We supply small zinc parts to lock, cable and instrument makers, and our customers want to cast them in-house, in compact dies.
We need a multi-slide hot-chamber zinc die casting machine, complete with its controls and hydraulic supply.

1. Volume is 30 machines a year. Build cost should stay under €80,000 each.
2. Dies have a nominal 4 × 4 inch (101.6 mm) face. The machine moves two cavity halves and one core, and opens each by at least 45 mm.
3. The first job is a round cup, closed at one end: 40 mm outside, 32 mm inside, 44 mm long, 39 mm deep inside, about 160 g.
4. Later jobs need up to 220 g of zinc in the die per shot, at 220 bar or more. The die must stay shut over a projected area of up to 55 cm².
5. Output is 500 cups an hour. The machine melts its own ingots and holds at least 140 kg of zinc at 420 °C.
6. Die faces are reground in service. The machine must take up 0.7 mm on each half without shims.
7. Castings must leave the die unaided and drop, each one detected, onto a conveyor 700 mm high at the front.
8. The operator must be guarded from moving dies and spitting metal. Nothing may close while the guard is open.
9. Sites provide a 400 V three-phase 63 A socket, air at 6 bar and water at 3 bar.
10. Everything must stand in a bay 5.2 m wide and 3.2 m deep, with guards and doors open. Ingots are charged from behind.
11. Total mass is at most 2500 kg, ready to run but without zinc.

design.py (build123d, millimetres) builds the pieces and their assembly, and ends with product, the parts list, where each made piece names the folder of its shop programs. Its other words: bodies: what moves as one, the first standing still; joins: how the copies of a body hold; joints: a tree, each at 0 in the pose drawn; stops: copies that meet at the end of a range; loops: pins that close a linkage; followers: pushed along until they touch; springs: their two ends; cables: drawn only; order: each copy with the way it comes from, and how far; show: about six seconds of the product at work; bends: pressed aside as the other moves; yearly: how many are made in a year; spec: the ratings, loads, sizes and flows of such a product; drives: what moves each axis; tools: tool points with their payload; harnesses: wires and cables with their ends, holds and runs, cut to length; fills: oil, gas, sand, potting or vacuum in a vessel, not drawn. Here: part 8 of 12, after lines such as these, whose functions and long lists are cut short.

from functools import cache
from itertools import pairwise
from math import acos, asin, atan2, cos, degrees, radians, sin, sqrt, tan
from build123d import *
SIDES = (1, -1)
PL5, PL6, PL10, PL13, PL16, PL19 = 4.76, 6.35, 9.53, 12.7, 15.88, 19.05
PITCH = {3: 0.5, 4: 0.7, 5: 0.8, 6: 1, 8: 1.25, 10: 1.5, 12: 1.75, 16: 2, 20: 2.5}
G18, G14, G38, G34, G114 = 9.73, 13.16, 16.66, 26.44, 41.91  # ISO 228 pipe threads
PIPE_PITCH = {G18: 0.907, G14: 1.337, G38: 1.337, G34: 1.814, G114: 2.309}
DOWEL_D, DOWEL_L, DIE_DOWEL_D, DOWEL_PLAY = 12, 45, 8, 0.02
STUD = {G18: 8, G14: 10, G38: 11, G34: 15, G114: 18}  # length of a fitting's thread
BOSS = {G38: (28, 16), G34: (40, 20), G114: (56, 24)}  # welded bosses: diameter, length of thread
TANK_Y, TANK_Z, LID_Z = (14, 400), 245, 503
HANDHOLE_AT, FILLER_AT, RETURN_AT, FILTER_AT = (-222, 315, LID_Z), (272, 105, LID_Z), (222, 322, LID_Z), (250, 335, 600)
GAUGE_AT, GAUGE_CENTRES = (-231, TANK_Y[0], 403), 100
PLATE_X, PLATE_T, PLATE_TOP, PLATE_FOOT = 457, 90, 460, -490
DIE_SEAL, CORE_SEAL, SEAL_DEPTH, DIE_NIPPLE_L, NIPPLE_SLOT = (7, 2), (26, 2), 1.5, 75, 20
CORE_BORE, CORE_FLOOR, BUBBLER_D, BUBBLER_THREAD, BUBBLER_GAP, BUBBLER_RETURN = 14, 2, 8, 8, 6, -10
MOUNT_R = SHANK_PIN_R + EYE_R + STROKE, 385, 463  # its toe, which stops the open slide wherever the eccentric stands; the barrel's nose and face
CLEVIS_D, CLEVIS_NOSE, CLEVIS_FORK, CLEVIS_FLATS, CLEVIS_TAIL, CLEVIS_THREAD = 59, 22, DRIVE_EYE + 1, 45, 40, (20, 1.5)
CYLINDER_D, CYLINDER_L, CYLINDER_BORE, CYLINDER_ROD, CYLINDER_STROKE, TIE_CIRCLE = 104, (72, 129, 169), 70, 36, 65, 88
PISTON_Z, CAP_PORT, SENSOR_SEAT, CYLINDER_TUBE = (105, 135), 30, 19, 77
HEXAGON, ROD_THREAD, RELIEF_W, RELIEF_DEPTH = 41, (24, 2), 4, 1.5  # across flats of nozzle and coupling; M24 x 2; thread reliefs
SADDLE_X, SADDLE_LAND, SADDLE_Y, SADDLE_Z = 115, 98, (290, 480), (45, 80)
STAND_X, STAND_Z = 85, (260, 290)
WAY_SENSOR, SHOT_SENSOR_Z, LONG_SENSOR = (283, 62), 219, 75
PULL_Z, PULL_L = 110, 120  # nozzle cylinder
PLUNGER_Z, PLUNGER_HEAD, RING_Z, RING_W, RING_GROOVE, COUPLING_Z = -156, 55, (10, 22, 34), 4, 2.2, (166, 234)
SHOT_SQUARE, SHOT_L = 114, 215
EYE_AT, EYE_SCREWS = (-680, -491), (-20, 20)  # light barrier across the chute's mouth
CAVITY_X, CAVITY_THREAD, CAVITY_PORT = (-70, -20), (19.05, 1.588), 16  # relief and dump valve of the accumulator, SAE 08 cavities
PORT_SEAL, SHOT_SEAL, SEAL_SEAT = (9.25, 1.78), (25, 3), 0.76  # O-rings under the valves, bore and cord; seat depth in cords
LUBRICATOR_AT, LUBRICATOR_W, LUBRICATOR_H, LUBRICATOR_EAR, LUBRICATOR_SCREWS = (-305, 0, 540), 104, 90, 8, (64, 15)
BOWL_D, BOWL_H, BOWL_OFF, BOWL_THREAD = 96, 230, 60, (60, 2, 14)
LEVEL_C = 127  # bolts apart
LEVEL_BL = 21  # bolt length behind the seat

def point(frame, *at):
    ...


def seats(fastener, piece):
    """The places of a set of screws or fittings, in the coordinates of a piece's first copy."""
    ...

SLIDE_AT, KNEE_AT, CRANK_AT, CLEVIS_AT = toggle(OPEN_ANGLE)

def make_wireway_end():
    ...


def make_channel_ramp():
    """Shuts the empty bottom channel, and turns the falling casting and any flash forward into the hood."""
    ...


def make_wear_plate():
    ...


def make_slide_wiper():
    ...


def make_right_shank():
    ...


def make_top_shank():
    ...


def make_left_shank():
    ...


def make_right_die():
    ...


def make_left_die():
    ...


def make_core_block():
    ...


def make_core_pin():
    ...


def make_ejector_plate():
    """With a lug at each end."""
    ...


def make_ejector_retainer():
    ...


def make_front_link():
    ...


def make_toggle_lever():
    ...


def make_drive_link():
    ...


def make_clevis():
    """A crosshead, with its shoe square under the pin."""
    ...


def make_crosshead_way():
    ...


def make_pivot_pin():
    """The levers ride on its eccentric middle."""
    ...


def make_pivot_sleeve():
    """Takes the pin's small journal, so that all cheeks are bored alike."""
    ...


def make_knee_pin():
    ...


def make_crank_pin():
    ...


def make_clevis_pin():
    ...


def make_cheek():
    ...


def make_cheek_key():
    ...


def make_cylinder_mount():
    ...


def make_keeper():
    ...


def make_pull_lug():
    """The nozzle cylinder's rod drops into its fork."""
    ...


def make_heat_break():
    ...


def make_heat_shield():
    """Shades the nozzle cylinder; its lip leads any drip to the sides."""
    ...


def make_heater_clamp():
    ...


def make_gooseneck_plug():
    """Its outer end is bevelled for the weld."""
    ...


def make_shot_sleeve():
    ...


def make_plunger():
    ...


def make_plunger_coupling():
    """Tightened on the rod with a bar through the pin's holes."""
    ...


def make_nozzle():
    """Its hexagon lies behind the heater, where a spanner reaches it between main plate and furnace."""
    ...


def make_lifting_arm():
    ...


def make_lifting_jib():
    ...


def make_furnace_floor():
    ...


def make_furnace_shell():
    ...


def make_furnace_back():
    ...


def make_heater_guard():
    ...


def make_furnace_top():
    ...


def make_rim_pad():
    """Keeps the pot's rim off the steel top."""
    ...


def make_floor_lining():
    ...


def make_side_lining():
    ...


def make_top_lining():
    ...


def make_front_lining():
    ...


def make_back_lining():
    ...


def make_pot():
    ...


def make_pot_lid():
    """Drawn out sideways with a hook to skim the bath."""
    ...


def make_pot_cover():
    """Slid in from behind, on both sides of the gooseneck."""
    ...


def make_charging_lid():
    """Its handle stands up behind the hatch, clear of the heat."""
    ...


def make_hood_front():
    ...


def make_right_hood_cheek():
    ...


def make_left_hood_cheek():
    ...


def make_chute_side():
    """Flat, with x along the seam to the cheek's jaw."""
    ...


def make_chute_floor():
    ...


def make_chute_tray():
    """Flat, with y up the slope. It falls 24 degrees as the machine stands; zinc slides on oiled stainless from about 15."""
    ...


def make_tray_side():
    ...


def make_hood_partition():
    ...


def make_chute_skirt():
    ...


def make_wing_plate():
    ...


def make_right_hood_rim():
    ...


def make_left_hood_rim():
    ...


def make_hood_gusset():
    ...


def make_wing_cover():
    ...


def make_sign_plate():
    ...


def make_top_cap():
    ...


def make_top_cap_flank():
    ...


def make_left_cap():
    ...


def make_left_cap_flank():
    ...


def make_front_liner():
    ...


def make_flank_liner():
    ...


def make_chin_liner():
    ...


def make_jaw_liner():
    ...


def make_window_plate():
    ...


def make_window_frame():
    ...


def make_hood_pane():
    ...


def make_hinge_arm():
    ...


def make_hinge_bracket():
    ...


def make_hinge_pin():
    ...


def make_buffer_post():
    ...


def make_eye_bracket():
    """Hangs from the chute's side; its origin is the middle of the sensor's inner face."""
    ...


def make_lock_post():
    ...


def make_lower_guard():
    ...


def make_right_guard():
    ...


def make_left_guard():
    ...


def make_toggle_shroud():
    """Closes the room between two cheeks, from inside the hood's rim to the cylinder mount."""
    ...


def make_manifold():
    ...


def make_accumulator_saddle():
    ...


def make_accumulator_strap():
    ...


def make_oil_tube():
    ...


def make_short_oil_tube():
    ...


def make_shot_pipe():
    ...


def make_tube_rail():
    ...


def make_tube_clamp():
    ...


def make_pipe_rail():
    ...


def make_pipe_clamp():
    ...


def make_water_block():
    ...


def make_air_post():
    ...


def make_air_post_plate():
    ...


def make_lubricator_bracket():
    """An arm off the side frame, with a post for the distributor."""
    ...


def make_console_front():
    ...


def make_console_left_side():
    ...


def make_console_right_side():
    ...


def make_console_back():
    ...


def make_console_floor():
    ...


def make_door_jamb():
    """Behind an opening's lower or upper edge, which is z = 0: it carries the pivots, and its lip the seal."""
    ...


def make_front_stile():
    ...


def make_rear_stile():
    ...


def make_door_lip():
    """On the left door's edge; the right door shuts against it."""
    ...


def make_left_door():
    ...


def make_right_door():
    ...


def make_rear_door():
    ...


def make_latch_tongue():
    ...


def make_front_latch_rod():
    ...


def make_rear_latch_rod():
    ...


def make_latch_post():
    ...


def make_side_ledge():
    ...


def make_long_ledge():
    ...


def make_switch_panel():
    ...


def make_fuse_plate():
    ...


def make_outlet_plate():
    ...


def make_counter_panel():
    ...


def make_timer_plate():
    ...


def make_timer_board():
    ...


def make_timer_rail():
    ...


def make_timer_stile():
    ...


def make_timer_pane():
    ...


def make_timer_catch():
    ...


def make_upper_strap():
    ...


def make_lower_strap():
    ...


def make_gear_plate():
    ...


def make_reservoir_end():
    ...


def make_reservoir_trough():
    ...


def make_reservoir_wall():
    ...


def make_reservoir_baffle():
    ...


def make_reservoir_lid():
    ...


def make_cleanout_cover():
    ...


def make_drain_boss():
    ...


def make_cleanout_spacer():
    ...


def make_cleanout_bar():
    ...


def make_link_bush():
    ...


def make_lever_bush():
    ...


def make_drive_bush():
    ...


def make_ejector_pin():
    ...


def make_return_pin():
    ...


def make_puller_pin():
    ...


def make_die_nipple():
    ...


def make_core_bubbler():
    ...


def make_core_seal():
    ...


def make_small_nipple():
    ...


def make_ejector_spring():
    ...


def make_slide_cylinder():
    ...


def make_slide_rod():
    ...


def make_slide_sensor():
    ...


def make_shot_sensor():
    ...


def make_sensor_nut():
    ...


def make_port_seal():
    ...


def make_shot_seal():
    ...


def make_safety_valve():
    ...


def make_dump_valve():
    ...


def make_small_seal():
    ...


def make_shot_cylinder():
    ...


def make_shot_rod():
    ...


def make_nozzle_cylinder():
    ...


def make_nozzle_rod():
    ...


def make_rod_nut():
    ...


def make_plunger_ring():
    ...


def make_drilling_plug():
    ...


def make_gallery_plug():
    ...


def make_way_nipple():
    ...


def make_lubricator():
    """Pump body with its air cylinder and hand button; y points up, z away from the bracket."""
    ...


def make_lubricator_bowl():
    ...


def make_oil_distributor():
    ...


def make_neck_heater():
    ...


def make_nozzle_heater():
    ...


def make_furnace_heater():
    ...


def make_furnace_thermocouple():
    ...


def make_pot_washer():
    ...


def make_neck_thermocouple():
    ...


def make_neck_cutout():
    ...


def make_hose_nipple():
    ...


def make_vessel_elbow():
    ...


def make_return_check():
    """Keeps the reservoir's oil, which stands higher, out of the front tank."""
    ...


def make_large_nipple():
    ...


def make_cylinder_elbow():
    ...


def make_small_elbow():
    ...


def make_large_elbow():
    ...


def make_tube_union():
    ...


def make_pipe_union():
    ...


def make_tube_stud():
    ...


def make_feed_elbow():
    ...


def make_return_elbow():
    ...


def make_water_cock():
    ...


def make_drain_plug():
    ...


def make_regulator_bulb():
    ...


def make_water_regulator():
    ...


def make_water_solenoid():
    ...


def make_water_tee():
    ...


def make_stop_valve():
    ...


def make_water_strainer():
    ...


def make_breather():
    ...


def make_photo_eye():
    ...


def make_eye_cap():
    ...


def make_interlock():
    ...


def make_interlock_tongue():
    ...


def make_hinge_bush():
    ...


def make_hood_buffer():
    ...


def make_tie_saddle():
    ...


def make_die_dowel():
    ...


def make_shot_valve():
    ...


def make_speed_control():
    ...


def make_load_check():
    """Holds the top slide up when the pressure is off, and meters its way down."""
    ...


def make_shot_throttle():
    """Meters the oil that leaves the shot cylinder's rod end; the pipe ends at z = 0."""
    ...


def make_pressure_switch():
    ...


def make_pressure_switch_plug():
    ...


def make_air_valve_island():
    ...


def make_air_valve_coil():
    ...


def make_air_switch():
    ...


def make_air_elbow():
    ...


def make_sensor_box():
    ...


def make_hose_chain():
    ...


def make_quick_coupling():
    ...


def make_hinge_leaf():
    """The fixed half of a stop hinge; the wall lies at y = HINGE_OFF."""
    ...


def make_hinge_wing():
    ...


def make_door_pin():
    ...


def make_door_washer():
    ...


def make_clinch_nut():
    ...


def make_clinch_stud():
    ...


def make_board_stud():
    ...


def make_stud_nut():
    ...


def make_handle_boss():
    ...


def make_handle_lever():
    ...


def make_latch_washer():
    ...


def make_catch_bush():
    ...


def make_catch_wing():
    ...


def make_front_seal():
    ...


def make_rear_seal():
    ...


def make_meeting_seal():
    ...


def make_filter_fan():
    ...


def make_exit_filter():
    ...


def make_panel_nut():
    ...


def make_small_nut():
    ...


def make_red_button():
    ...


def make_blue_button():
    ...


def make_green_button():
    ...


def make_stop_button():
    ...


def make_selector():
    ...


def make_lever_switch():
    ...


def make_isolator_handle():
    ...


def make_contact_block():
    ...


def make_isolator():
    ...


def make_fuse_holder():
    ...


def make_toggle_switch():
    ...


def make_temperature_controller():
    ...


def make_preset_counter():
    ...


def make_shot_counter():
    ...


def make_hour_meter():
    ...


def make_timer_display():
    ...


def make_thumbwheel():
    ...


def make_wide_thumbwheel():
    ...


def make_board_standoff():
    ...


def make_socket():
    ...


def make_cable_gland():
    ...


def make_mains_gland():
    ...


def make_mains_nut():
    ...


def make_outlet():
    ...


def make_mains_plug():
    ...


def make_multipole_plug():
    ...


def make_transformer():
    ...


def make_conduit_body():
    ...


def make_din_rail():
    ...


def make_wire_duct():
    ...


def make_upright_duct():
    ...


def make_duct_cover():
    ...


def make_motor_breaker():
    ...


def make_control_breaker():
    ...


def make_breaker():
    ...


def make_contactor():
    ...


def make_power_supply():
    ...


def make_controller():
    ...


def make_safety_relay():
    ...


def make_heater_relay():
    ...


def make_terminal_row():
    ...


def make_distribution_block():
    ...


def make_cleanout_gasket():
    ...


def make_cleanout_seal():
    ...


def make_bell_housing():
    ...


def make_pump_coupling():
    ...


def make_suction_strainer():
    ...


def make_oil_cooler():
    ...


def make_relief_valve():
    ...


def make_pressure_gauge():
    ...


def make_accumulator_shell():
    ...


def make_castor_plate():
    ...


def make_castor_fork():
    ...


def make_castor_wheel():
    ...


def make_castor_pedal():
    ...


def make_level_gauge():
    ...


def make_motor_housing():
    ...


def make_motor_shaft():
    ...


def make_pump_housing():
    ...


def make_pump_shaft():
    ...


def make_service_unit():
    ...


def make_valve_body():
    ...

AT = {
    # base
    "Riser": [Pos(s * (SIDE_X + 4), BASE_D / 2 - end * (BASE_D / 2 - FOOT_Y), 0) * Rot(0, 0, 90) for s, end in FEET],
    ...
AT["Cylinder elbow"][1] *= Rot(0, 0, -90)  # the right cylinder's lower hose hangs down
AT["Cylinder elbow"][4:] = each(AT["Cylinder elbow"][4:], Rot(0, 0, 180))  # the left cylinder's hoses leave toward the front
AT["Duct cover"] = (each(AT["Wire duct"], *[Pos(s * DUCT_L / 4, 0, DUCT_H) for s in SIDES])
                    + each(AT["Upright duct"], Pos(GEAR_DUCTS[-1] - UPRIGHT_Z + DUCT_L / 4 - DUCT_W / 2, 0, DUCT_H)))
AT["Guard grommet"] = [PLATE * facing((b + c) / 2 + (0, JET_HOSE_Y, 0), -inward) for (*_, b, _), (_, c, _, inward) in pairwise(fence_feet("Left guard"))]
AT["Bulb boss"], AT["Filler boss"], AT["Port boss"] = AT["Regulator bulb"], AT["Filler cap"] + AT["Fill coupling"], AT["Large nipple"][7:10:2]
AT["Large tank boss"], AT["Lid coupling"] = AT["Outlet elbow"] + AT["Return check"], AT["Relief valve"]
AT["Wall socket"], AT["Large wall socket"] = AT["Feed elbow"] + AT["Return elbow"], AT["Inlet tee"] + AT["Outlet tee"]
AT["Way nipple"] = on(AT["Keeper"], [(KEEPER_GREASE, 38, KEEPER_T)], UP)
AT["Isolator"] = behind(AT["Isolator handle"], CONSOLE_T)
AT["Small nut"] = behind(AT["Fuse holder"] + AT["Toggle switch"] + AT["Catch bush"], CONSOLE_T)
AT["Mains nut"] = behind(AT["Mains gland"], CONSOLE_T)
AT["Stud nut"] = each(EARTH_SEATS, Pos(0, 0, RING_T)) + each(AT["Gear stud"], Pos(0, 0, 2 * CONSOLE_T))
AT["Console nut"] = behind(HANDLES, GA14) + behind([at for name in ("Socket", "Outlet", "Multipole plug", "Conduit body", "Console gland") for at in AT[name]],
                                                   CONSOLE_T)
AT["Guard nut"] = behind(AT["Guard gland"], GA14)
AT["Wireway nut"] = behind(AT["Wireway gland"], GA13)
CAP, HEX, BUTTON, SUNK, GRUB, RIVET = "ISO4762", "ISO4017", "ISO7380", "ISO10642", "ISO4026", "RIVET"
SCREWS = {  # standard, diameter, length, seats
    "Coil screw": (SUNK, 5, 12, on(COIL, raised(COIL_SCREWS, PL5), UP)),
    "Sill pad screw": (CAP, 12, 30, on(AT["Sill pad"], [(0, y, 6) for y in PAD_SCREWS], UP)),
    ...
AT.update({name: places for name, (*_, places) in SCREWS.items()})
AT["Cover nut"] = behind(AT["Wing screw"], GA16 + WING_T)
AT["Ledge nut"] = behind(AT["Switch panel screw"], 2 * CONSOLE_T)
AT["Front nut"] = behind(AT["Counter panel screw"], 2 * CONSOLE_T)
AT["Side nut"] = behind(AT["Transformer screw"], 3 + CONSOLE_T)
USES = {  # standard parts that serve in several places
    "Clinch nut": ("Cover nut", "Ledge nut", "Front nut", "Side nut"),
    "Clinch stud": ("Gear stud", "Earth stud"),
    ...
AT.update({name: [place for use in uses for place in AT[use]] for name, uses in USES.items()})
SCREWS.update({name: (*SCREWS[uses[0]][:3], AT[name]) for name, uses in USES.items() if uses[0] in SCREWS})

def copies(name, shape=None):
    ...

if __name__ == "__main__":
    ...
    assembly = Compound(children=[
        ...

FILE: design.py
        *copies("Wear plate", make_wear_plate()),  # Wear plate
        *copies("Channel ramp", make_channel_ramp()),  # Channel ramp
        *copies("Slide wiper", make_slide_wiper()),  # Slide wiper
        *copies("Small seal", make_small_seal()),  # Small seal
        *copies("Right shank", make_right_shank()),  # Right shank
        *copies("Right die", make_right_die()),  # Right die
        *copies("Top shank", make_top_shank()),  # Top shank
        *copies("Core block", make_core_block()),  # Core block
        *copies("Core pin", make_core_pin()),  # Core pin
        *copies("Left shank", make_left_shank()),  # Left shank
        *copies("Left die", make_left_die()),  # Left die
        *copies("Ejector plate", make_ejector_plate()),  # Ejector plate
        *copies("Ejector pin", make_ejector_pin()),  # Ejector pin
        *copies("Ejector retainer", make_ejector_retainer()),  # Ejector retainer
        *copies("Return pin", make_return_pin()),  # Return pin
        *copies("Puller pin", make_puller_pin()),  # Puller pin
        *copies("Die nipple", make_die_nipple()),  # Die nipple
        *copies("Core bubbler", make_core_bubbler()),  # Core bubbler
        *copies("Core seal", make_core_seal()),  # Core seal
        *copies("Die dowel", make_die_dowel()),  # Die dowel
        *copies("Ejector spring", make_ejector_spring()),  # Ejector spring
        *copies("Front link", make_front_link()),  # Front link
        *copies("Link bush", make_link_bush()),  # Link bush
        *copies("Knee pin", make_knee_pin()),  # Knee pin
        *copies("Toggle lever", make_toggle_lever()),  # Toggle lever
        *copies("Lever bush", make_lever_bush()),  # Lever bush
        *copies("Pivot pin", make_pivot_pin()),  # Pivot pin
        *copies("Pivot sleeve", make_pivot_sleeve()),  # Pivot sleeve
        *copies("Drive link", make_drive_link()),  # Drive link
        *copies("Crank pin", make_crank_pin()),  # Crank pin
        *copies("Clevis", make_clevis()),  # Clevis
        *copies("Drive bush", make_drive_bush()),  # Drive bush
        *copies("Clevis pin", make_clevis_pin()),  # Clevis pin
        *copies("Cheek", make_cheek()),  # Cheek
        *copies("Cheek key", make_cheek_key()),  # Cheek key
        *copies("Cylinder mount", make_cylinder_mount()),  # Cylinder mount
        *copies("Crosshead way", make_crosshead_way()),  # Crosshead way
        *copies("Slide cylinder", make_slide_cylinder()),  # Slide cylinder
        *copies("Slide rod", make_slide_rod()),  # Slide rod
        *copies("Cylinder elbow", make_cylinder_elbow()),  # Cylinder elbow
        *copies("Slide sensor", make_slide_sensor()),  # Slide sensor
        *copies("Keeper", make_keeper()),  # Keeper
        *copies("Shot sleeve", make_shot_sleeve()),  # Shot sleeve
        *copies("Gooseneck plug", make_gooseneck_plug()),  # Gooseneck plug
        *copies("Neck heater", make_neck_heater()),  # Neck heater
        *copies("Heater clamp", make_heater_clamp()),  # Heater clamp
        *copies("Neck thermocouple", make_neck_thermocouple()),  # Neck thermocouple
        *copies("Neck cutout", make_neck_cutout()),  # Neck cutout
        *copies("Heat break", make_heat_break()),  # Heat break
        *copies("Heat shield", make_heat_shield()),  # Heat shield
        *copies("Pull lug", make_pull_lug()),  # Pull lug
        *copies("Way nipple", make_way_nipple()),  # Way nipple
        *copies("Shot sensor", make_shot_sensor()),  # Shot sensor
        *copies("Sensor nut", make_sensor_nut()),  # Sensor nut
        *copies("Nozzle", make_nozzle()),  # Nozzle
        *copies("Nozzle heater", make_nozzle_heater()),  # Nozzle heater
        *copies("Plunger", make_plunger()),  # Plunger
        *copies("Plunger ring", make_plunger_ring()),  # Plunger ring
        *copies("Plunger coupling", make_plunger_coupling()),  # Plunger coupling
        *copies("Shot cylinder", make_shot_cylinder()),  # Shot cylinder
        *copies("Shot rod", make_shot_rod()),  # Shot rod
        *copies("Large elbow", make_large_elbow()),  # Large elbow
        *copies("Nozzle cylinder", make_nozzle_cylinder()),  # Nozzle cylinder
        *copies("Nozzle rod", make_nozzle_rod()),  # Nozzle rod
        *copies("Rod nut", make_rod_nut()),  # Rod nut
        *copies("Small elbow", make_small_elbow()),  # Small elbow

        *copies("Lifting arm", make_lifting_arm()),  # Lifting arm
        *copies("Lifting jib", make_lifting_jib()),  # Lifting jib
        *copies("Furnace floor", make_furnace_floor()),  # Furnace floor
        *copies("Furnace shell", make_furnace_shell()),  # Furnace shell
        *copies("Furnace back", make_furnace_back()),  # Furnace back
        *copies("Furnace top", make_furnace_top()),  # Furnace top
        *copies("Floor lining", make_floor_lining()),  # Floor lining
        *copies("Side lining", make_side_lining()),  # Side lining
        *copies("Front lining", make_front_lining()),  # Front lining
        *copies("Back lining", make_back_lining()),  # Back lining
        *copies("Top lining", make_top_lining()),  # Top lining
        *copies("Rim pad", make_rim_pad()),  # Rim pad
        *copies("Pot", make_pot()),  # Pot
        *copies("Pot cover", make_pot_cover()),  # Pot cover
        *copies("Pot lid", make_pot_lid()),  # Pot lid
        *copies("Charging lid", make_charging_lid()),  # Charging lid
        *copies("Pot washer", make_pot_washer()),  # Pot washer
        *copies("Furnace thermocouple", make_furnace_thermocouple()),  # Furnace thermocouple
        *copies("Furnace heater", make_furnace_heater()),  # Furnace heater
        *copies("Heater guard", make_heater_guard()),  # Heater guard
        *copies("Hood front", make_hood_front()),  # Hood front
        *copies("Right hood cheek", make_right_hood_cheek()),  # Right hood cheek
        *copies("Left hood cheek", make_left_hood_cheek()),  # Left hood cheek
        *copies("Chute side", make_chute_side()),  # Chute side
        *copies("Chute floor", make_chute_floor()),  # Chute floor
        *copies("Chute skirt", make_chute_skirt()),  # Chute skirt
        *copies("Chute tray", make_chute_tray()),  # Chute tray
        *copies("Tray side", make_tray_side()),  # Tray side
        *copies("Hood partition", make_hood_partition()),  # Hood partition
        *copies("Lower guard", make_lower_guard()),  # Lower guard
        *copies("Right guard", make_right_guard()),  # Right guard
        *copies("Left guard", make_left_guard()),  # Left guard
        *copies("Toggle shroud", make_toggle_shroud()),  # Toggle shroud
        *copies("Wing plate", make_wing_plate()),  # Wing plate
        *copies("Right hood rim", make_right_hood_rim()),  # Right hood rim
        *copies("Left hood rim", make_left_hood_rim()),  # Left hood rim
        *copies("Hood gusset", make_hood_gusset()),  # Hood gusset
        *copies("Wing cover", make_wing_cover()),  # Wing cover
        *copies("Top cap", make_top_cap()),  # Top cap
        *copies("Top cap flank", make_top_cap_flank()),  # Top cap flank
        *copies("Left cap flank", make_left_cap_flank()),  # Left cap flank
        *copies("Left cap", make_left_cap()),  # Left cap
        *copies("Sign plate", make_sign_plate()),  # Sign plate
        *copies("Front liner", make_front_liner()),  # Front liner
        *copies("Flank liner", make_flank_liner()),  # Flank liner
        *copies("Chin liner", make_chin_liner()),  # Chin liner
        *copies("Jaw liner", make_jaw_liner()),  # Jaw liner
        *copies("Window plate", make_window_plate()),  # Window plate
        *copies("Window frame", make_window_frame()),  # Window frame
        *copies("Hood pane", make_hood_pane()),  # Hood pane
        *copies("Hinge arm", make_hinge_arm()),  # Hinge arm
        *copies("Hinge bracket", make_hinge_bracket()),  # Hinge bracket
        *copies("Hinge pin", make_hinge_pin()),  # Hinge pin
        *copies("Hinge bush", make_hinge_bush()),  # Hinge bush
        *copies("Buffer post", make_buffer_post()),  # Buffer post
        *copies("Hood buffer", make_hood_buffer()),  # Hood buffer
        *copies("Tie saddle", make_tie_saddle()),  # Tie saddle
        *copies("Eye bracket", make_eye_bracket()),  # Eye bracket
        *copies("Photo eye", make_photo_eye()),
        *copies("Eye cap", make_eye_cap()),  # Eye cap
        *copies("Lock post", make_lock_post()),  # Lock post
        *copies("Interlock", make_interlock()),  # Interlock
        *copies("Interlock tongue", make_interlock_tongue()),  # Interlock tongue
        *copies("Manifold", make_manifold()),  # Manifold
        *copies("Speed control", make_speed_control()),  # Speed control
        *copies("Load check", make_load_check()),  # Load check
        *copies("Valve body", make_valve_body()),  # Valve body
        *copies("Shot valve", make_shot_valve()),  # Shot valve
        *copies("Safety valve", make_safety_valve()),  # Safety valve
        *copies("Dump valve", make_dump_valve()),  # Dump valve
        *copies("Port seal", make_port_seal()),  # Port seal
        *copies("Shot seal", make_shot_seal()),  # Shot seal
        *copies("Hose nipple", make_hose_nipple()),  # Hose nipple
        *copies("Gallery plug", make_gallery_plug()),  # Gallery plug
        *copies("Drilling plug", make_drilling_plug()),  # Drilling plug
        *copies("Large nipple", make_large_nipple()),  # Large nipple
        *copies("Small nipple", make_small_nipple()),  # Small nipple
        *copies("Return check", make_return_check()),  # Return check
        *copies("Vessel elbow", make_vessel_elbow()),  # Vessel elbow
        *copies("Accumulator shell", make_accumulator_shell()),  # Accumulator shell
        *copies("Accumulator saddle", make_accumulator_saddle()),  # Accumulator saddle
        *copies("Accumulator strap", make_accumulator_strap()),  # Accumulator strap
        *copies("Short oil tube", make_short_oil_tube()),  # Short oil tube
        *copies("Oil tube", make_oil_tube()),  # Oil tube
        *copies("Tube union", make_tube_union()),  # Tube union
        *copies("Pressure switch", make_pressure_switch()),  # Pressure switch
        *copies("Pressure switch plug", make_pressure_switch_plug()),  # Pressure switch plug
        *copies("Shot pipe", make_shot_pipe()),  # Shot pipe
        *copies("Pipe union", make_pipe_union()),  # Pipe union
        *copies("Shot throttle", make_shot_throttle()),  # Shot throttle
        *copies("Tube rail", make_tube_rail()),  # Tube rail
        *copies("Tube clamp", make_tube_clamp()),  # Tube clamp
        *copies("Pipe rail", make_pipe_rail()),  # Pipe rail
        *copies("Pipe clamp", make_pipe_clamp()),  # Pipe clamp
        *copies("Water block", make_water_block()),  # Water block
        *copies("Tube stud", make_tube_stud()),  # Tube stud
        *copies("Water cock", make_water_cock()),  # Water cock
        *copies("Feed elbow", make_feed_elbow()),  # Feed elbow
        *copies("Return elbow", make_return_elbow()),  # Return elbow
        *copies("Water regulator", make_water_regulator()),  # Water regulator
        *copies("Regulator bulb", make_regulator_bulb()),  # Regulator bulb
        *copies("Water solenoid", make_water_solenoid()),  # Water solenoid
        *copies("Water tee", make_water_tee()),  # Water tee
        *copies("Stop valve", make_stop_valve()),  # Stop valve
        *copies("Water strainer", make_water_strainer()),  # Water strainer
        *copies("Drain plug", make_drain_plug()),  # Drain plug
        *copies("Service unit", make_service_unit()),  # Service unit
        *copies("Air post", make_air_post()),  # Air post
        *copies("Air post plate", make_air_post_plate()),  # Air post plate
        *copies("Air valve island", make_air_valve_island()),  # Air valve island
        *copies("Air valve coil", make_air_valve_coil()),  # Air valve coil
        *copies("Air switch", make_air_switch()),  # Air switch
        *copies("Air elbow", make_air_elbow()),  # Air elbow
        *copies("Sensor box", make_sensor_box()),  # Sensor box
        *copies("Quick coupling", make_quick_coupling()),  # Quick coupling
        *copies("Hose chain", make_hose_chain()),  # Hose chain
        *copies("Lubricator bracket", make_lubricator_bracket()),  # Lubricator bracket
        *copies("Lubricator", make_lubricator()),  # Lubricator
        *copies("Lubricator bowl", make_lubricator_bowl()),  # Lubricator bowl
        *copies("Oil distributor", make_oil_distributor()),  # Oil distributor
        *copies("Console front", make_console_front()),  # Console front
        *copies("Console right side", make_console_right_side()),  # Console right side
        *copies("Console left side", make_console_left_side()),  # Console left side
        *copies("Console back", make_console_back()),  # Console back
        *copies("Console floor", make_console_floor()),  # Console floor
        *copies("Castor plate", make_castor_plate()),  # Castor plate
        *copies("Castor fork", make_castor_fork()),  # Castor fork
        *copies("Castor wheel", make_castor_wheel()),  # Castor wheel
        *copies("Castor pedal", make_castor_pedal()),  # Castor pedal
        *copies("Left door", make_left_door()),  # Left door
        *copies("Right door", make_right_door()),  # Right door
        *copies("Rear door", make_rear_door()),  # Rear door
        *copies("Door jamb", make_door_jamb()),  # Door jamb
        *copies("Door washer", make_door_washer()),  # Door washer
        *copies("Door pin", make_door_pin()),  # Door pin
        *copies("Hinge leaf", make_hinge_leaf()),  # Hinge leaf
        *copies("Hinge wing", make_hinge_wing()),  # Hinge wing
        *copies("Handle boss", make_handle_boss()),  # Handle boss
        *copies("Handle lever", make_handle_lever()),  # Handle lever
        *copies("Latch tongue", make_latch_tongue()),  # Latch tongue
        *copies("Front latch rod", make_front_latch_rod()),  # Front latch rod
        *copies("Rear latch rod", make_rear_latch_rod()),  # Rear latch rod
        *copies("Latch post", make_latch_post()),  # Latch post
        *copies("Latch washer", make_latch_washer()),  # Latch washer
        *copies("Front stile", make_front_stile()),  # Front stile
        *copies("Rear stile", make_rear_stile()),  # Rear stile
        *copies("Door lip", make_door_lip()),  # Door lip
        *copies("Front seal", make_front_seal()),  # Front seal
        *copies("Rear seal", make_rear_seal()),  # Rear seal
        *copies("Meeting seal", make_meeting_seal()),  # Meeting seal
        *copies("Side ledge", make_side_ledge()),  # Side ledge
        *copies("Long ledge", make_long_ledge()),  # Long ledge
        *copies("Switch panel", make_switch_panel()),  # Switch panel
        *copies("Counter panel", make_counter_panel()),  # Counter panel
        *copies("Timer plate", make_timer_plate()),  # Timer plate
        *copies("Board standoff", make_board_standoff()),  # Board standoff
        *copies("Timer board", make_timer_board()),  # Timer board
        *copies("Timer pane", make_timer_pane()),  # Timer pane
        *copies("Timer rail", make_timer_rail()),  # Timer rail
        *copies("Timer stile", make_timer_stile()),  # Timer stile
        *copies("Catch bush", make_catch_bush()),  # Catch bush
        *copies("Catch wing", make_catch_wing()),  # Catch wing
        *copies("Timer catch", make_timer_catch()),  # Timer catch
        *copies("Red button", make_red_button()),  # Red button
        *copies("Blue button", make_blue_button()),  # Blue button
        *copies("Green button", make_green_button()),  # Green button
        *copies("Stop button", make_stop_button()),  # Stop button
        *copies("Selector", make_selector()),  # Selector
        *copies("Lever switch", make_lever_switch()),  # Lever switch
        *copies("Contact block", make_contact_block()),  # Contact block
        *copies("Fuse plate", make_fuse_plate()),  # Fuse plate
        *copies("Fuse holder", make_fuse_holder()),  # Fuse holder
        *copies("Toggle switch", make_toggle_switch()),  # Toggle switch
        *copies("Temperature controller", make_temperature_controller()),  # Temperature controller
        *copies("Preset counter", make_preset_counter()),  # Preset counter
        *copies("Shot counter", make_shot_counter()),  # Shot counter
        *copies("Hour meter", make_hour_meter()),  # Hour meter
        *copies("Timer display", make_timer_display()),  # Timer display
        *copies("Thumbwheel", make_thumbwheel()),  # Thumbwheel
        *copies("Wide thumbwheel", make_wide_thumbwheel()),  # Wide thumbwheel
        *copies("Isolator handle", make_isolator_handle()),  # Isolator handle
        *copies("Socket", make_socket()),  # Socket
        *copies("Outlet", make_outlet()),  # Outlet
        *copies("Outlet plate", make_outlet_plate()),  # Outlet plate
        *copies("Multipole plug", make_multipole_plug()),  # Multipole plug
        *copies("Transformer", make_transformer()),  # Transformer
        *copies("Conduit body", make_conduit_body()),  # Conduit body
        *copies("Distribution block", make_distribution_block()),  # Distribution block
        *copies("Cable gland", make_cable_gland()),  # Cable gland
        *copies("Mains gland", make_mains_gland()),  # Mains gland
        *copies("Mains nut", make_mains_nut()),  # Mains nut
        *copies("Filter fan", make_filter_fan()),  # Filter fan
        *copies("Exit filter", make_exit_filter()),  # Exit filter
        *copies("Upper strap", make_upper_strap()),  # Upper strap
        *copies("Lower strap", make_lower_strap()),  # Lower strap
        *copies("Mains plug", make_mains_plug()),  # Mains plug
        *copies("Gear plate", make_gear_plate()),  # Gear plate
        *copies("DIN rail", make_din_rail()),  # DIN rail
        *copies("Wire duct", make_wire_duct()),  # Wire duct
        *copies("Upright duct", make_upright_duct()),  # Upright duct
        *copies("Breaker", make_breaker()),  # Breaker
        *copies("Motor breaker", make_motor_breaker()),  # Motor breaker
        *copies("Control breaker", make_control_breaker()),  # Control breaker
        *copies("Contactor", make_contactor()),  # Contactor
        *copies("Power supply", make_power_supply()),  # Power supply
        *copies("Controller", make_controller()),  # Controller
        *copies("Safety relay", make_safety_relay()),  # Safety relay
        *copies("Heater relay", make_heater_relay()),  # Heater relay
        *copies("Terminal row", make_terminal_row()),  # Terminal row
        *copies("Reservoir end", make_reservoir_end()),  # Reservoir end
        *copies("Reservoir trough", make_reservoir_trough()),  # Reservoir trough
        *copies("Reservoir wall", make_reservoir_wall()),  # Reservoir wall
        *copies("Reservoir baffle", make_reservoir_baffle()),  # Reservoir baffle
        *copies("Reservoir lid", make_reservoir_lid()),  # Reservoir lid
        *copies("Cleanout spacer", make_cleanout_spacer()),  # Cleanout spacer
        *copies("Cleanout gasket", make_cleanout_gasket()),  # Cleanout gasket
        *copies("Cleanout seal", make_cleanout_seal()),  # Cleanout seal
        *copies("Cleanout cover", make_cleanout_cover()),  # Cleanout cover
        *copies("Drain boss", make_drain_boss()),  # Drain boss
        *copies("Cleanout bar", make_cleanout_bar()),  # Cleanout bar
        *copies("Level gauge", make_level_gauge()),  # Level gauge
        *copies("Breather", make_breather()),  # Breather
        *copies("Relief valve", make_relief_valve()),  # Relief valve
        *copies("Oil cooler", make_oil_cooler()),  # Oil cooler
        *copies("Pressure gauge", make_pressure_gauge()),  # Pressure gauge
        *copies("Motor housing", make_motor_housing()),  # Motor housing
        *copies("Motor shaft", make_motor_shaft()),  # Motor shaft
        *copies("Bell housing", make_bell_housing()),  # Bell housing
        *copies("Pump coupling", make_pump_coupling()),  # Pump coupling
        *copies("Pump housing", make_pump_housing()),  # Pump housing
        *copies("Pump shaft", make_pump_shaft()),  # Pump shaft
        *copies("Suction strainer", make_suction_strainer()),  # Suction strainer
        *copies("Wireway end", make_wireway_end()),  # Wireway end
        *copies("Duct cover", make_duct_cover()),  # Duct cover
        *copies("Isolator", make_isolator()),  # Isolator
        *copies("Small nut", make_small_nut()),  # Small nut
        *copies("Panel nut", make_panel_nut()),  # Panel nut
        *copies("Pad screw"),  # Pad screw
        *copies("Handhole bolt"),  # Handhole bolt
        *copies("Plate screw"),  # Plate screw
        *copies("Large bolt"),  # Large bolt
        *copies("Small cap screw"),  # Small cap screw
        *copies("Clamp screw"),  # Clamp screw
        *copies("Cheek long screw"),  # Cheek long screw
        *copies("Flange screw"),  # Flange screw
        *copies("Set screw"),  # Set screw
        *copies("Pin screw"),  # Pin screw
        *copies("Coil screw"),  # Coil screw
        *copies("Tie screw"),  # Tie screw
        *copies("Carriage screw"),  # Carriage screw
        *copies("Long flange screw"),  # Long flange screw
        *copies("Pot screw"),  # Pot screw
        *copies("Edge screw"),  # Edge screw
        *copies("Liner rivet"),  # Liner rivet
        *copies("Short post screw"),  # Short post screw
        *copies("Valve screw"),  # Valve screw
        *copies("Block screw"),  # Block screw
        *copies("Castor bolt"),  # Castor bolt
        *copies("Latch rivet"),  # Latch rivet
        *copies("Small rivet"),  # Small rivet
        *copies("Motor bolt"),  # Motor bolt
        *copies("Sheet screw"),  # Sheet screw
        *copies("Small sheet screw"),  # Small sheet screw
        *copies("Panel screw"),  # Panel screw
        *copies("Switch screw"),  # Switch screw
        *copies("Post screw"),  # Post screw
        *copies("Hood rivet"),  # Hood rivet
        *copies("Clinch nut", make_clinch_nut()),  # Clinch nut
        *copies("Clinch stud", make_clinch_stud()),  # Clinch stud
        *copies("Board stud", make_board_stud()),  # Board stud
        *copies("Stud nut", make_stud_nut()),  # Stud nut
    ])


# ---------------------------------------------------------------- product

BLUE, CONSOLE_BLUE, DARK, GREY = "#4f9fe8 paint", "#2f7fd0 paint", "blackened steel", "#a9abb2 paint"
TIMER_GREY, NYLON = "#b4bcb8 paint", "#dcd8cc plastic"
S235, DC01, C45, CRMO, H13, DUCTILE = "mild steel S235", "steel DC01", "steel C45", "alloy steel 42CrMo4", "tool steel H13", "ductile iron"


def names(text):
    return text.split(", ")


def every(text):
    """The copies of pieces, or of one use of a piece; a name with a number is that one copy."""
    found = []
    for name in names(text):
        use, _, number = name.partition("-")
        piece = next((piece for piece, uses in USES.items() if use in uses), use)
        first = sum(len(AT[other]) for other in USES[piece][:USES[piece].index(use)]) if piece != use else 0
        found += [f"{piece}-{first + k}" for k in ([int(number)] if number else range(1, len(AT[use]) + 1))]
    return found


def share(text, k, parts=3):
    """The copies that belong to the k-th of several like units."""
    return [copy for name in names(text) for n in [len(AT[name]) // parts] for copy in every(name)[k * n:(k + 1) * n]]


def place_of(copy):
    name, _, number = copy.rpartition("-")
    return AT[name][int(number) - 1]


def thread(d, start, end, pitch=None, male=True):
    start, end = [at if isinstance(at, tuple) else (0, 0, at) for at in (start, end)]
    return [{"male": male, "d": d, "pitch": pitch or {**PITCH, **PIPE_PITCH}[d], "from": start, "to": end}]


def port(d, start, end, pitch=None):
    return thread(d, start, end, pitch, male=False)


def stud_thread(d):
    return thread(d, 0, -STUD[d])


def taps(piece, screw, grip, count=None):
    """The tapped holes of a bought unit for a set of screws."""
    _, d, length, _ = SCREWS[screw]
    return [t for seat in seats(screw, piece)[:count] for t in port(d, point(seat, 0, 0, -grip), point(seat, 0, 0, -length - 2))]


def made(text, material, finish, **more):
    return {name: {"folder": name.lower().replace(" ", "_"), "material": material, "finish": finish, **more} for name in names(text)}


def bought(text, sold_as, material, finish, grams=None, threads=None, **more):
    more.update({key: value for key, value in (("grams", grams), ("threads", threads)) if value})
    return {name: {"bought": sold_as, "material": material, "finish": finish, **more} for name in names(text)}


SLIDE_CYLINDER_NAME = "hydraulic cylinder 70/36 x 65, round heads, cushioned, 100 bar"
SHOT_CYLINDER_NAME = "tie-rod hydraulic cylinder 82.55/35 x 60, front flange, 210 bar, FKM seals for 200 C"
NOZZLE_CYLINDER_NAME = "tie-rod hydraulic cylinder 50/22 x 12, rear flange, 160 bar, FKM seals for 200 C"
MOTOR_NAME = "large IEC flange motor 160M B5, 11 kW, 1460 rpm, 400 V in delta"
PUMP_NAME = "vane pump 55 cm3, SAE B, 175 bar"
VALVE_NAME = "directional valve NG6, 4/3 spring-centred, all ports shut in the centre, 24 V dc, 80 L/min"
CASTOR_NAME = "swivel castor with brake, 75 x 25 PU, plate 77 x 67, 75 kg"
HANDLE_NAME = "lockable cabinet lever handle with friction washer, M22, 7 mm square"
CATCH_NAME = "quarter-turn wing fastener with friction washer, M12"
LUBRICATOR_NAME = "air-driven single-shot oil lubricator, 1.3 L, 6 cm3 a stroke"
BOX_NAME = "clamp-cover junction box 200 x 150 x 90 with terminals and cable glands"
REGULATOR_NAME = "thermostatic water valve G3/4 with mounting foot"
OPERATOR_THREAD = thread(22, 0, -16, 1.5)

PIECES = {
    **made("Foot plate, Right side shell, Left side shell, Inner plate, Arch strip, Hatch liner, Side cap, "
           "Tank trough, Tank lid, Coil plate, Handhole bar, Box plate, Wireway, Wireway end, Wireway cover, Tie bar, Brace, Brace foot, Hinge arm, "
           "Hinge bracket, Eye bracket, Lock post, Tube rail, Pipe rail, Accumulator saddle, Water feed tube", S235, BLUE),
    **made("Hood front, Right hood cheek, Left hood cheek, Chute floor, Chute skirt, Wing plate, Right hood rim, Left hood rim, Hood gusset, "
           "Wing cover, Top cap, Left cap, Top cap flank, Left cap flank, Window plate, Handhole cover, Hood partition", DC01, BLUE),
    **made("Lower guard, Right guard, Left guard, Toggle shroud", DC01, "black paint"),
    **made("Window frame", "aluminium 6061-T6", BLUE),
    **made("Front liner, Flank liner, Chin liner, Jaw liner, Chute tray, Tray side", "stainless steel 304", "stainless steel"),
    **made("Hood pane, Timer pane", "PC", "clear"),
    **made("Sign plate, Name plate", "aluminium 5052-H32", "aluminium"),
    **made("Water block, Tube clamp, Pipe clamp", "aluminium 6061-T6", "aluminium"),
    **made("Riser, Deck, Deck beam, Furnace bearer, Valve shelf, Sill, Sill pad, Plate pad, Air post, Air post plate", S235, "#3c3c40 paint"),
    **made("Lifting arm, Lifting jib", S235, "#66666a paint"),
    **made("Main plate, Cheek key, Manifold, Plunger coupling, Pull lug, Channel ramp", C45, DARK),
    **made("Cheek, Hinge pin, Pivot sleeve", C45, "steel"),
    **made("Buffer post", S235, DARK, threads=thread(12, -RELIEF_W, -20)),
    **made("Lubricator bracket", S235, "dark grey paint"),
    **made("Overflow boss, Handhole doubler, Tank boss, Wall socket, Large wall socket, Return pad, Drain duct", S235, BLUE),
    **made("Large tank boss", S235, BLUE, threads=port(G114, 0, -BOSS[G114][1])),
    **made("Gooseneck plug", S235, "steel"),
    **made("Cross guide, Front link, Toggle lever, Drive link, Crosshead way, Ejector plate, Ejector retainer", CRMO, "steel"),
    **made("Wear plate", "tool steel O1", "steel"),
    **made("Slide wiper", "phosphor bronze", "bronze"),
    **made("Heater clamp, Pot lid, Charging lid, Heat shield", "stainless steel 304", "stainless steel"),
    **made("Heat break", "mica sheet", "grey"),
    **made("Handhole gasket, Coil gasket", "rubber NBR", "black rubber"),
    **made("Pivot pin, Knee pin, Crank pin, Clevis pin", CRMO, "steel"),
    **made("Right shank, Top shank, Left shank, Right die, Left die, Core block, Core pin, Shot sleeve, Plunger, Nozzle", H13, "steel"),
    **made("Guide cover, Right carriage bracket, Left carriage bracket, Shot stand", DUCTILE, "dark grey paint"),
    **made("Cylinder mount", DUCTILE, DARK),
    **made("Clevis", "bronze CuAl10", "bronze"),
    **made("Cooling coil", "copper", "copper"),
    **made("Keeper", "bronze CuSn12", "bronze"),
    **made("Gooseneck", "cast steel", DARK),
    **made("Pot", "cast iron", "cast iron"),
    **made("Furnace floor, Furnace shell, Furnace back, Furnace top, Pot cover", S235, "dark grey paint"),
    **made("Heater guard", DC01, "dark grey paint"),
    **made("Floor lining, Side lining, Front lining, Back lining, Top lining, Rim pad", "ceramic fibre board", "white"),
    **made("Oil tube, Short oil tube, Shot pipe, Water return tube", S235, "zinc steel"),
    **made("Accumulator strap, Latch tongue, Front latch rod, Rear latch rod, Gear plate", DC01, "zinc steel"),
    **made("Console front, Console right side, Console left side, Console back, Left door, Right door, Rear door, Door jamb, Side ledge, Long ledge, "
           "Front stile, Rear stile, Door lip, Switch panel, Fuse plate, Outlet plate, Counter panel, Timer catch, Cleanout cover", DC01, CONSOLE_BLUE),
    **made("Console floor, Upper strap, Lower strap, Timer rail, Timer stile, Latch post, Reservoir end, Reservoir trough, Reservoir wall, "
           "Reservoir baffle, Reservoir lid, Cleanout bar, Cleanout spacer, Drain boss", S235, CONSOLE_BLUE),
    **made("Timer plate", DC01, TIMER_GREY),
    **made("Timer board", "FR4", "green"),
    **made("Chute side", DC01, BLUE),
    **{name: {"bought": f"{standard} {'' if standard == RIVET else 'M'}{d}x{length}"} for name, (standard, d, length, _) in SCREWS.items()
       if not any(name in uses for uses in USES.values())},
    "Rod nut": {"bought": "ISO4032 M16"},
    "Clinch nut": {"bought": "CLINCH M5"},
    "Clinch stud": {"bought": "STUD M6x15"},
    "Board stud": {"bought": "STUD M4x12", "finish": TIMER_GREY},
    "Stud nut": {"bought": "ISO4032 M6"},
    "Latch washer": {"bought": "ISO7089 M4"},
    **{name: {"bought": f"ORING {bore}x{cord}", "material": "rubber NBR"} for name, (bore, cord) in (("Port seal", PORT_SEAL), ("Shot seal", SHOT_SEAL))},
    "Plate dowel": {"bought": f"ISO2338 {DOWEL_D}x{DOWEL_L}"},
    "Die dowel": {"bought": "ISO2338 8x24"},
    "Sensor nut": {"bought": "ISO4035 M12x1"},
    **{name: {"bought": f"ORING {bore}x{cord}", "material": "rubber FKM"}
       for name, (bore, cord) in (("Small seal", DIE_SEAL), ("Core seal", CORE_SEAL))},
    "Pot washer": {"bought": "ISO7089 M10"},
    **bought("Slide cylinder", SLIDE_CYLINDER_NAME, "aluminium and steel", "aluminium", 3200,
             [t for s in SIDES for t in port(G38, (s * CAP_PORT, 0, CYLINDER_L[2]), (s * CAP_PORT, 0, CYLINDER_L[2] - 14))]
             + port(12, CYLINDER_L[2], CYLINDER_L[2] - 25, 1)),
    **bought("Slide rod", SLIDE_CYLINDER_NAME, "steel", "chrome", 1800,
             thread(20, CLEVIS_AT.X + CLEVIS_TAIL - MOUNT_R[-1], CLEVIS_AT.X + CLEVIS_TAIL - MOUNT_R[-1] - 19, 1.5)),
    **bought("Shot cylinder", SHOT_CYLINDER_NAME, "steel", BLUE, 13000,
             port(G34, SHOT_L, SHOT_L - 19) + port(G34, (0, SHOT_SQUARE / 2, 44), (0, SHOT_SQUARE / 2 - 19, 44))),
    **bought("Shot rod", SHOT_CYLINDER_NAME, "steel", "chrome", 3200, thread(24, COUPLING_Z[1] - STAND_Z[1], COUPLING_Z[1] - STAND_Z[1] - 28, 2)),
    **bought("Nozzle cylinder", NOZZLE_CYLINDER_NAME, "steel", DARK, 4000, [t for z in (31, PULL_L - 18) for t in port(G14, (0, -37.5, z), (0, -25.5, z))]),
    **bought("Nozzle rod", NOZZLE_CYLINDER_NAME, "steel", "chrome", 850, thread(16, SADDLE_Y[0] - PLATE_T - 5, SADDLE_Y[0] - PLATE_T + 19)),
    **bought("Slide sensor", "pressure-proof proximity switch M12 x 55, range 2.5 mm, PNP changeover 24 V", "brass", "nickel", 30, thread(12, 0, SENSOR_SEAT, 1)),
    **bought("Link bush", "steel-backed bronze bush 40 x 44 x 45 with oil hole and groove, 140 N/mm2", "bronze", "bronze"),

    **bought("Lever bush", "steel-backed bronze bush 40 x 44 x 35 with oil hole and groove, 140 N/mm2", "bronze", "bronze"),
    **bought("Drive bush", "steel-backed self-lubricating bronze bush 25 x 29 x 24", "bronze", "bronze"),
    **bought("Ejector pin", "ejector pin ISO 6751 5 x 100, nitrided, cut to length", "tool steel", "steel"),
    **bought("Puller pin", "ejector pin ISO 6751 5 x 125, nitrided, cut to length", "tool steel", "steel"),
    **bought("Die nipple", "mould extension nipple G1/8 x 75 with hose end", "brass", "brass", None, stud_thread(G18)),
    **bought("Core bubbler", "mould bubbler tube 8 x 1.5, M8, cut to length", "brass", "brass", None, thread(BUBBLER_D, 0, -BUBBLER_THREAD)),
    **bought("Return pin", "ejector pin ISO 6751 8 x 125, nitrided, cut to length", "tool steel", "steel"),
    **bought("Shot sensor", "heat-proof proximity switch M12 x 75, PNP 24 V, 180 C", "stainless steel", "stainless steel", 45, thread(12, 0, LONG_SENSOR, 1)),
    **bought("Neck thermocouple", "screw-in thermocouple K 8 x 19, G1/4", "stainless steel", "stainless steel", 50, stud_thread(G14)),
    **bought("Neck cutout", "screw-in thermal cut-out 480 C, 230 V 10 A, manual reset, G1/4", "stainless steel", "stainless steel", 70, stud_thread(G14)),
    **bought("Valve box", "actuator distribution box, 12 x M12, M23 19-pole, 24 V, 4 A a socket", "PBT", "black plastic", 420),
    **bought("Grommet", "rubber grommet 16 x 20", "rubber NBR", "black rubber"),
    **bought("Wireway terminals", "strip of 24 three-tier sensor terminals 2.5 mm2, one for earth, ready on its DIN rail 35 x 190", "PA6", "grey plastic", 420),
    **bought("Ejector spring", "compression spring 1.1 x 12 x 105, 32 coils", "spring steel", "steel", 6),
    **bought("Plunger ring", "split hot-chamber plunger ring 41.3 x 4, nitrided", H13, "steel"),
    **bought("Drilling plug", "socket pipe plug G1/8", "steel", "zinc steel", None, thread(G18, 0, -8)),
    **bought("Gallery plug", "socket pipe plug G3/4", "steel", "zinc steel", None, thread(G34, 0, -12)),
    **bought("Way nipple", "straight cone grease nipple M6", "steel", "zinc steel", None, thread(6, 0, -5.5)),
    **bought("Meter unit", "swivel oil meter unit M6, two ports for tube 4", "brass", "brass", None, thread(6, 0, -5.5)),
    **bought("Lubricator", LUBRICATOR_NAME, "aluminium", "grey paint", 1900,
             port(BOWL_THREAD[0], (0, LUBRICATOR_H / 2, BOWL_OFF), (0, LUBRICATOR_H / 2 - BOWL_THREAD[2] - 2, BOWL_OFF), BOWL_THREAD[1])),
    **bought("Lubricator bowl", LUBRICATOR_NAME, "PA6", NYLON, 280, thread(BOWL_THREAD[0], 0, -BOWL_THREAD[2], BOWL_THREAD[1])),
    **bought("Oil distributor", "piston oil distributor, seven outlets of 0.1 cm3 for tube 4", "brass", "brass", 650),
    **bought("Neck heater", "cartridge heater 12.5 x 60, 230 V 400 W", "stainless steel", "stainless steel", 45),
    **bought("Nozzle heater", "nozzle band heater 40 x 100, 230 V 800 W, half of it in the front quarter, with thermocouple there", "stainless steel",
             "stainless steel", 310,
             taps("Nozzle heater", "Heater screw", 5)),
    **bought("Furnace heater", "screw-in radiant heater 20 x 530, G3/4, 400 V 1000 W, alloy 800 sheath", "stainless steel", "stainless steel", 900, stud_thread(G34)),
    **bought("Furnace thermocouple", "thermocouple K in a silicon carbide protection tube 22 x 200, G3/4", "ceramic SiC", "dark grey", 320, stud_thread(G34)),
    **bought("Hose nipple", "straight hose fitting G3/8 DN10", "steel", "zinc steel", None, stud_thread(G38)),
    **bought("Small nipple", "straight hose fitting G1/4 DN8", "steel", "zinc steel", None, stud_thread(G14)),
    **bought("Large nipple", "straight hose fitting G3/4 DN19", "steel", "zinc steel", None, stud_thread(G34)),
    **bought("Vessel elbow", "elbow hose fitting G1 1/4", "steel", "zinc steel", None, stud_thread(G114)),
    **bought("Return check", "soft-seated check valve G1 1/4 with hose tail DN31, opens at 0.03 bar, 150 L/min", "steel", "zinc steel", None, stud_thread(G114)),
    **bought("Cylinder elbow", "elbow hose fitting G3/8 DN10", "steel", "zinc steel", None, stud_thread(G38)),
    **bought("Small elbow", "elbow hose fitting G1/4 DN8", "steel", "zinc steel", None, stud_thread(G14)),
    **bought("Large elbow", "forged elbow hose fitting G3/4 DN19", "steel", "zinc steel", None, stud_thread(G34)),
    **bought("Tube union", "cutting-ring union 16 to hose DN10", "steel", "zinc steel"),
    **bought("Pipe union", "cutting-ring union 32 to hose DN19", "steel", DARK),
    **bought("Tube stud", "cutting-ring stud coupling 12.7 x G3/8", "steel", "zinc steel", None, stud_thread(G38)),
    **bought("Feed elbow", "cutting-ring stud elbow 12.7 x G3/8 with a hose branch DN8", "steel", BLUE, None, stud_thread(G38)),
    **bought("Return elbow", "cutting-ring stud elbow 12.7 x G3/8, long, with two hose branches DN8", "steel", BLUE, None, stud_thread(G38)),
    **bought("Water cock", "mini ball valve G1/4 with hose tail", "brass", "brass", 90, stud_thread(G14)),
    **bought("Air jet", "die spray head with three jets on a bendable tube, G1/4 banjo mount", "brass", "brass", None, stud_thread(G14)),
    **bought("Drain plug", "hexagon screw plug G3/8", "steel", BLUE, None, stud_thread(G38)),
    **bought("Water regulator", REGULATOR_NAME, "brass", BLUE, 1900),
    **bought("Regulator bulb", REGULATOR_NAME, "brass", "brass", 200, stud_thread(G34)),
    **bought("Water solenoid", "water solenoid valve G3/8 with mounting foot, 24 V 8 W", "brass", BLUE, 600),
    **bought("Water tee", "malleable cross G3/4, one leg male", "cast iron", BLUE, None, stud_thread(G34) + port(G34, 105, 87) + port(G34, (38, 0, 68), (20, 0, 68))),
    **bought("Stop valve", "ball valve G3/4 with hose tail", "brass", "black paint", 650, stud_thread(G34)),
    **bought("Water strainer", "Y strainer G3/4", "cast iron", "black paint", 800, stud_thread(G34)),
    **bought("Return valve", "solenoid dump valve in a flanged body G3/4, 24 V 20 W", "aluminium", "grey paint", 1800,
             port(G34, *[(FILTER_AT[0] - RETURN_AT[0], FILTER_AT[1] - RETURN_AT[1], FILTER_AT[2] - LID_Z - z) for z in (0, 18)])),
    **bought("Filter head", "spin-on return filter 90 L/min, 10 micron", "aluminium", "grey paint", 600, stud_thread(G34) + thread(25, 58, 72, 2)),
    **bought("Filter canister", "spin-on return filter 90 L/min, 10 micron", "steel", "white paint", 750, port(25, 0, 18, 2)),
    **bought("Filler cap", "lockable pressurising filler cap G3/4, relief at 0.35 bar, with air inlet valve", "steel", "chrome", 150, stud_thread(G34)),
    **bought("Fill coupling", "self-sealing quick coupling ISO 7241-A, male half G3/4, with dust cap", "steel", CONSOLE_BLUE, 190, stud_thread(G34)),
    **bought("Breather", "filler breather 80, G3/4", "steel", "chrome", 280, stud_thread(G34)),
    **bought("Level gauge", "oil level gauge 127 mm centres, M10", "aluminium and clear pa6", "aluminium", 149,
             [t for s in SIDES for t in thread(10, (0, s * LEVEL_C / 2, 0), (0, s * LEVEL_C / 2, -LEVEL_BL))]),
    **bought("Sight gauge", "oil sight gauge with dial thermometer, 100 mm centres, M10", "aluminium", "chrome", 140,
             [t for s in SIDES for t in thread(10, (0, s * GAUGE_CENTRES / 2, 0), (0, s * GAUGE_CENTRES / 2, -16))]),
    **bought("Junction box, Terminal box", BOX_NAME, "steel", GREY, 1900),
    **bought("Junction lid", BOX_NAME, "steel", GREY, 600),
    **bought("Photo eye", "through-beam photoelectric sensor with side lens, 24 V", "aluminium", "dark grey paint", 380,
             [t for s in SIDES for y in EYE_SCREWS for t in port(5, (s * 23, y, 0), (s * 11, y, 0))]),
    **bought("Eye cap", "through-beam photoelectric sensor with side lens, 24 V", "PBT", "#d8bc2c plastic", 40),
    **bought("Interlock", "guard-locking tongue interlock, spring to lock, 24 V 5 W to free, 2 NC 1 NO, end entry", "pa6-gf30", "red plastic", 400),
    **bought("Interlock tongue", "angled actuator for tongue interlock", "stainless steel", "steel"),
    **bought("Speed control", "sandwich twin throttle check valve NG6, meter-out, 80 L/min", "steel", DARK, 1200),
    **bought("Load check", "sandwich valve NG6 with pilot-operated check and throttle cartridges, 80 L/min", "steel", DARK, 1100),
    **bought("Shot throttle", "in-line throttle check valve, cutting ring 32 to hose DN19, 450 L/min", "steel", DARK, 2200),
    **bought("Valve body", VALVE_NAME, "cast iron", "dark grey paint", 1972),
    **bought("Shot valve", "pilot-operated directional valve NG22, 4/2 spring return, 24 V dc, 450 L/min", "cast iron", "dark grey paint", 11500),
    **bought("Safety valve", "cartridge relief valve SAE 08, sealed at 90 bar", "steel", "zinc steel", 150, thread(CAVITY_THREAD[0], 0, -11, CAVITY_THREAD[1])),
    **bought("Dump valve", "cartridge solenoid valve SAE 08, 2/2 normally open, 24 V 18 W", "steel", "black paint", 380,
             thread(CAVITY_THREAD[0], 0, -11, CAVITY_THREAD[1])),
    **bought("Hinge bush", "flanged sintered bronze bush 16 x 20 x 14", "bronze", "bronze"),
    **bought("Hood buffer", "rubber buffer 25 x 15, M6 x 18", "rubber NR", "black rubber", None, thread(6, 0, -18)),
    **bought("Tie saddle", "weld-on steel cable tie saddle 40 x 10", "mild steel", BLUE),
    **bought("Handhole seal", "bonded seal M10, 10.7 x 16 x 1.5", "steel", BLUE),
    **bought("Cleanout seal", "bonded seal M16, 16.7 x 24 x 1.5", "steel", BLUE),
    **bought("Accumulator shell", "bladder accumulator 4 L, 350 bar", "forged steel", "black paint", 14000, port(G114, 0, 22)),
    **bought("Pressure switch", "in-line pressure switch 100 bar, 24 V, for tube 16", "steel", "#2c5878 paint", 800, thread(12, (30, -3, 45), (40, -3, 45), 1)),
    **bought("Pressure switch plug", "screw-on cable socket M12 with lamp", "PA6", "#d8d040 plastic", 50, port(12, 0, 11, 1)),
    **bought("Service unit", "air service unit G1/2, filter-regulator, lubricator, 3000 L/min", "aluminium, zinc and pc", "black paint", 1400),
    **bought("Air valve island", "air valve manifold, three 3/2 valves G1/4, 24 V 4 W, with 4 x M12 splitter", "aluminium", "aluminium", 4200,
             taps("Air valve island", "Island screw", PL10)),
    **bought("Air valve coil", "air valve manifold, three 3/2 valves G1/4, 24 V 4 W, with 4 x M12 splitter", "PA6", "#c8a850 plastic", 160),
    **bought("Air switch", "air pressure switch G1/4, 1 to 10 bar, 24 V", "zinc", "black paint", 320, stud_thread(G14)),
    **bought("Sensor box", "sensor and valve splitter box, 3 x M12 and one M12 8-pole, 24 V", "PBT", "black plastic", 120),
    **bought("Air elbow", "branch elbow with union G3/4", "cast iron", "cast iron", 1100, stud_thread(G34)),
    **bought("Hose chain", "hose safety chain 5 x 32, 13 links", "steel", DARK),
    **bought("Quick coupling", "quick coupling DN19 with hose tail", "steel", "zinc steel", 520),
    **bought("Castor plate", CASTOR_NAME, "zinc steel", "zinc steel", 153),
    **bought("Castor fork", CASTOR_NAME, "zinc steel", "zinc steel", 232),
    **bought("Castor pedal", CASTOR_NAME, "zinc steel", "black lacquer", 39),
    **bought("Castor wheel", CASTOR_NAME, "rubber", "dark grey", 87),
    **bought("Hinge leaf, Hinge wing", "steel stop hinge 8 x 50, 85 degrees, one leaf drilled", "mild steel", CONSOLE_BLUE),
    **bought("Door pin", "headed pin ISO2341 A 6 x 16", "steel", "zinc steel"),
    **bought("Door washer", "nylon spacer 6.4 x 12 x 3.2", "PA6", "white plastic"),
    **bought("Handle boss", HANDLE_NAME, "zinc", "chrome", None, thread(22, 0, -12, 1.5)),
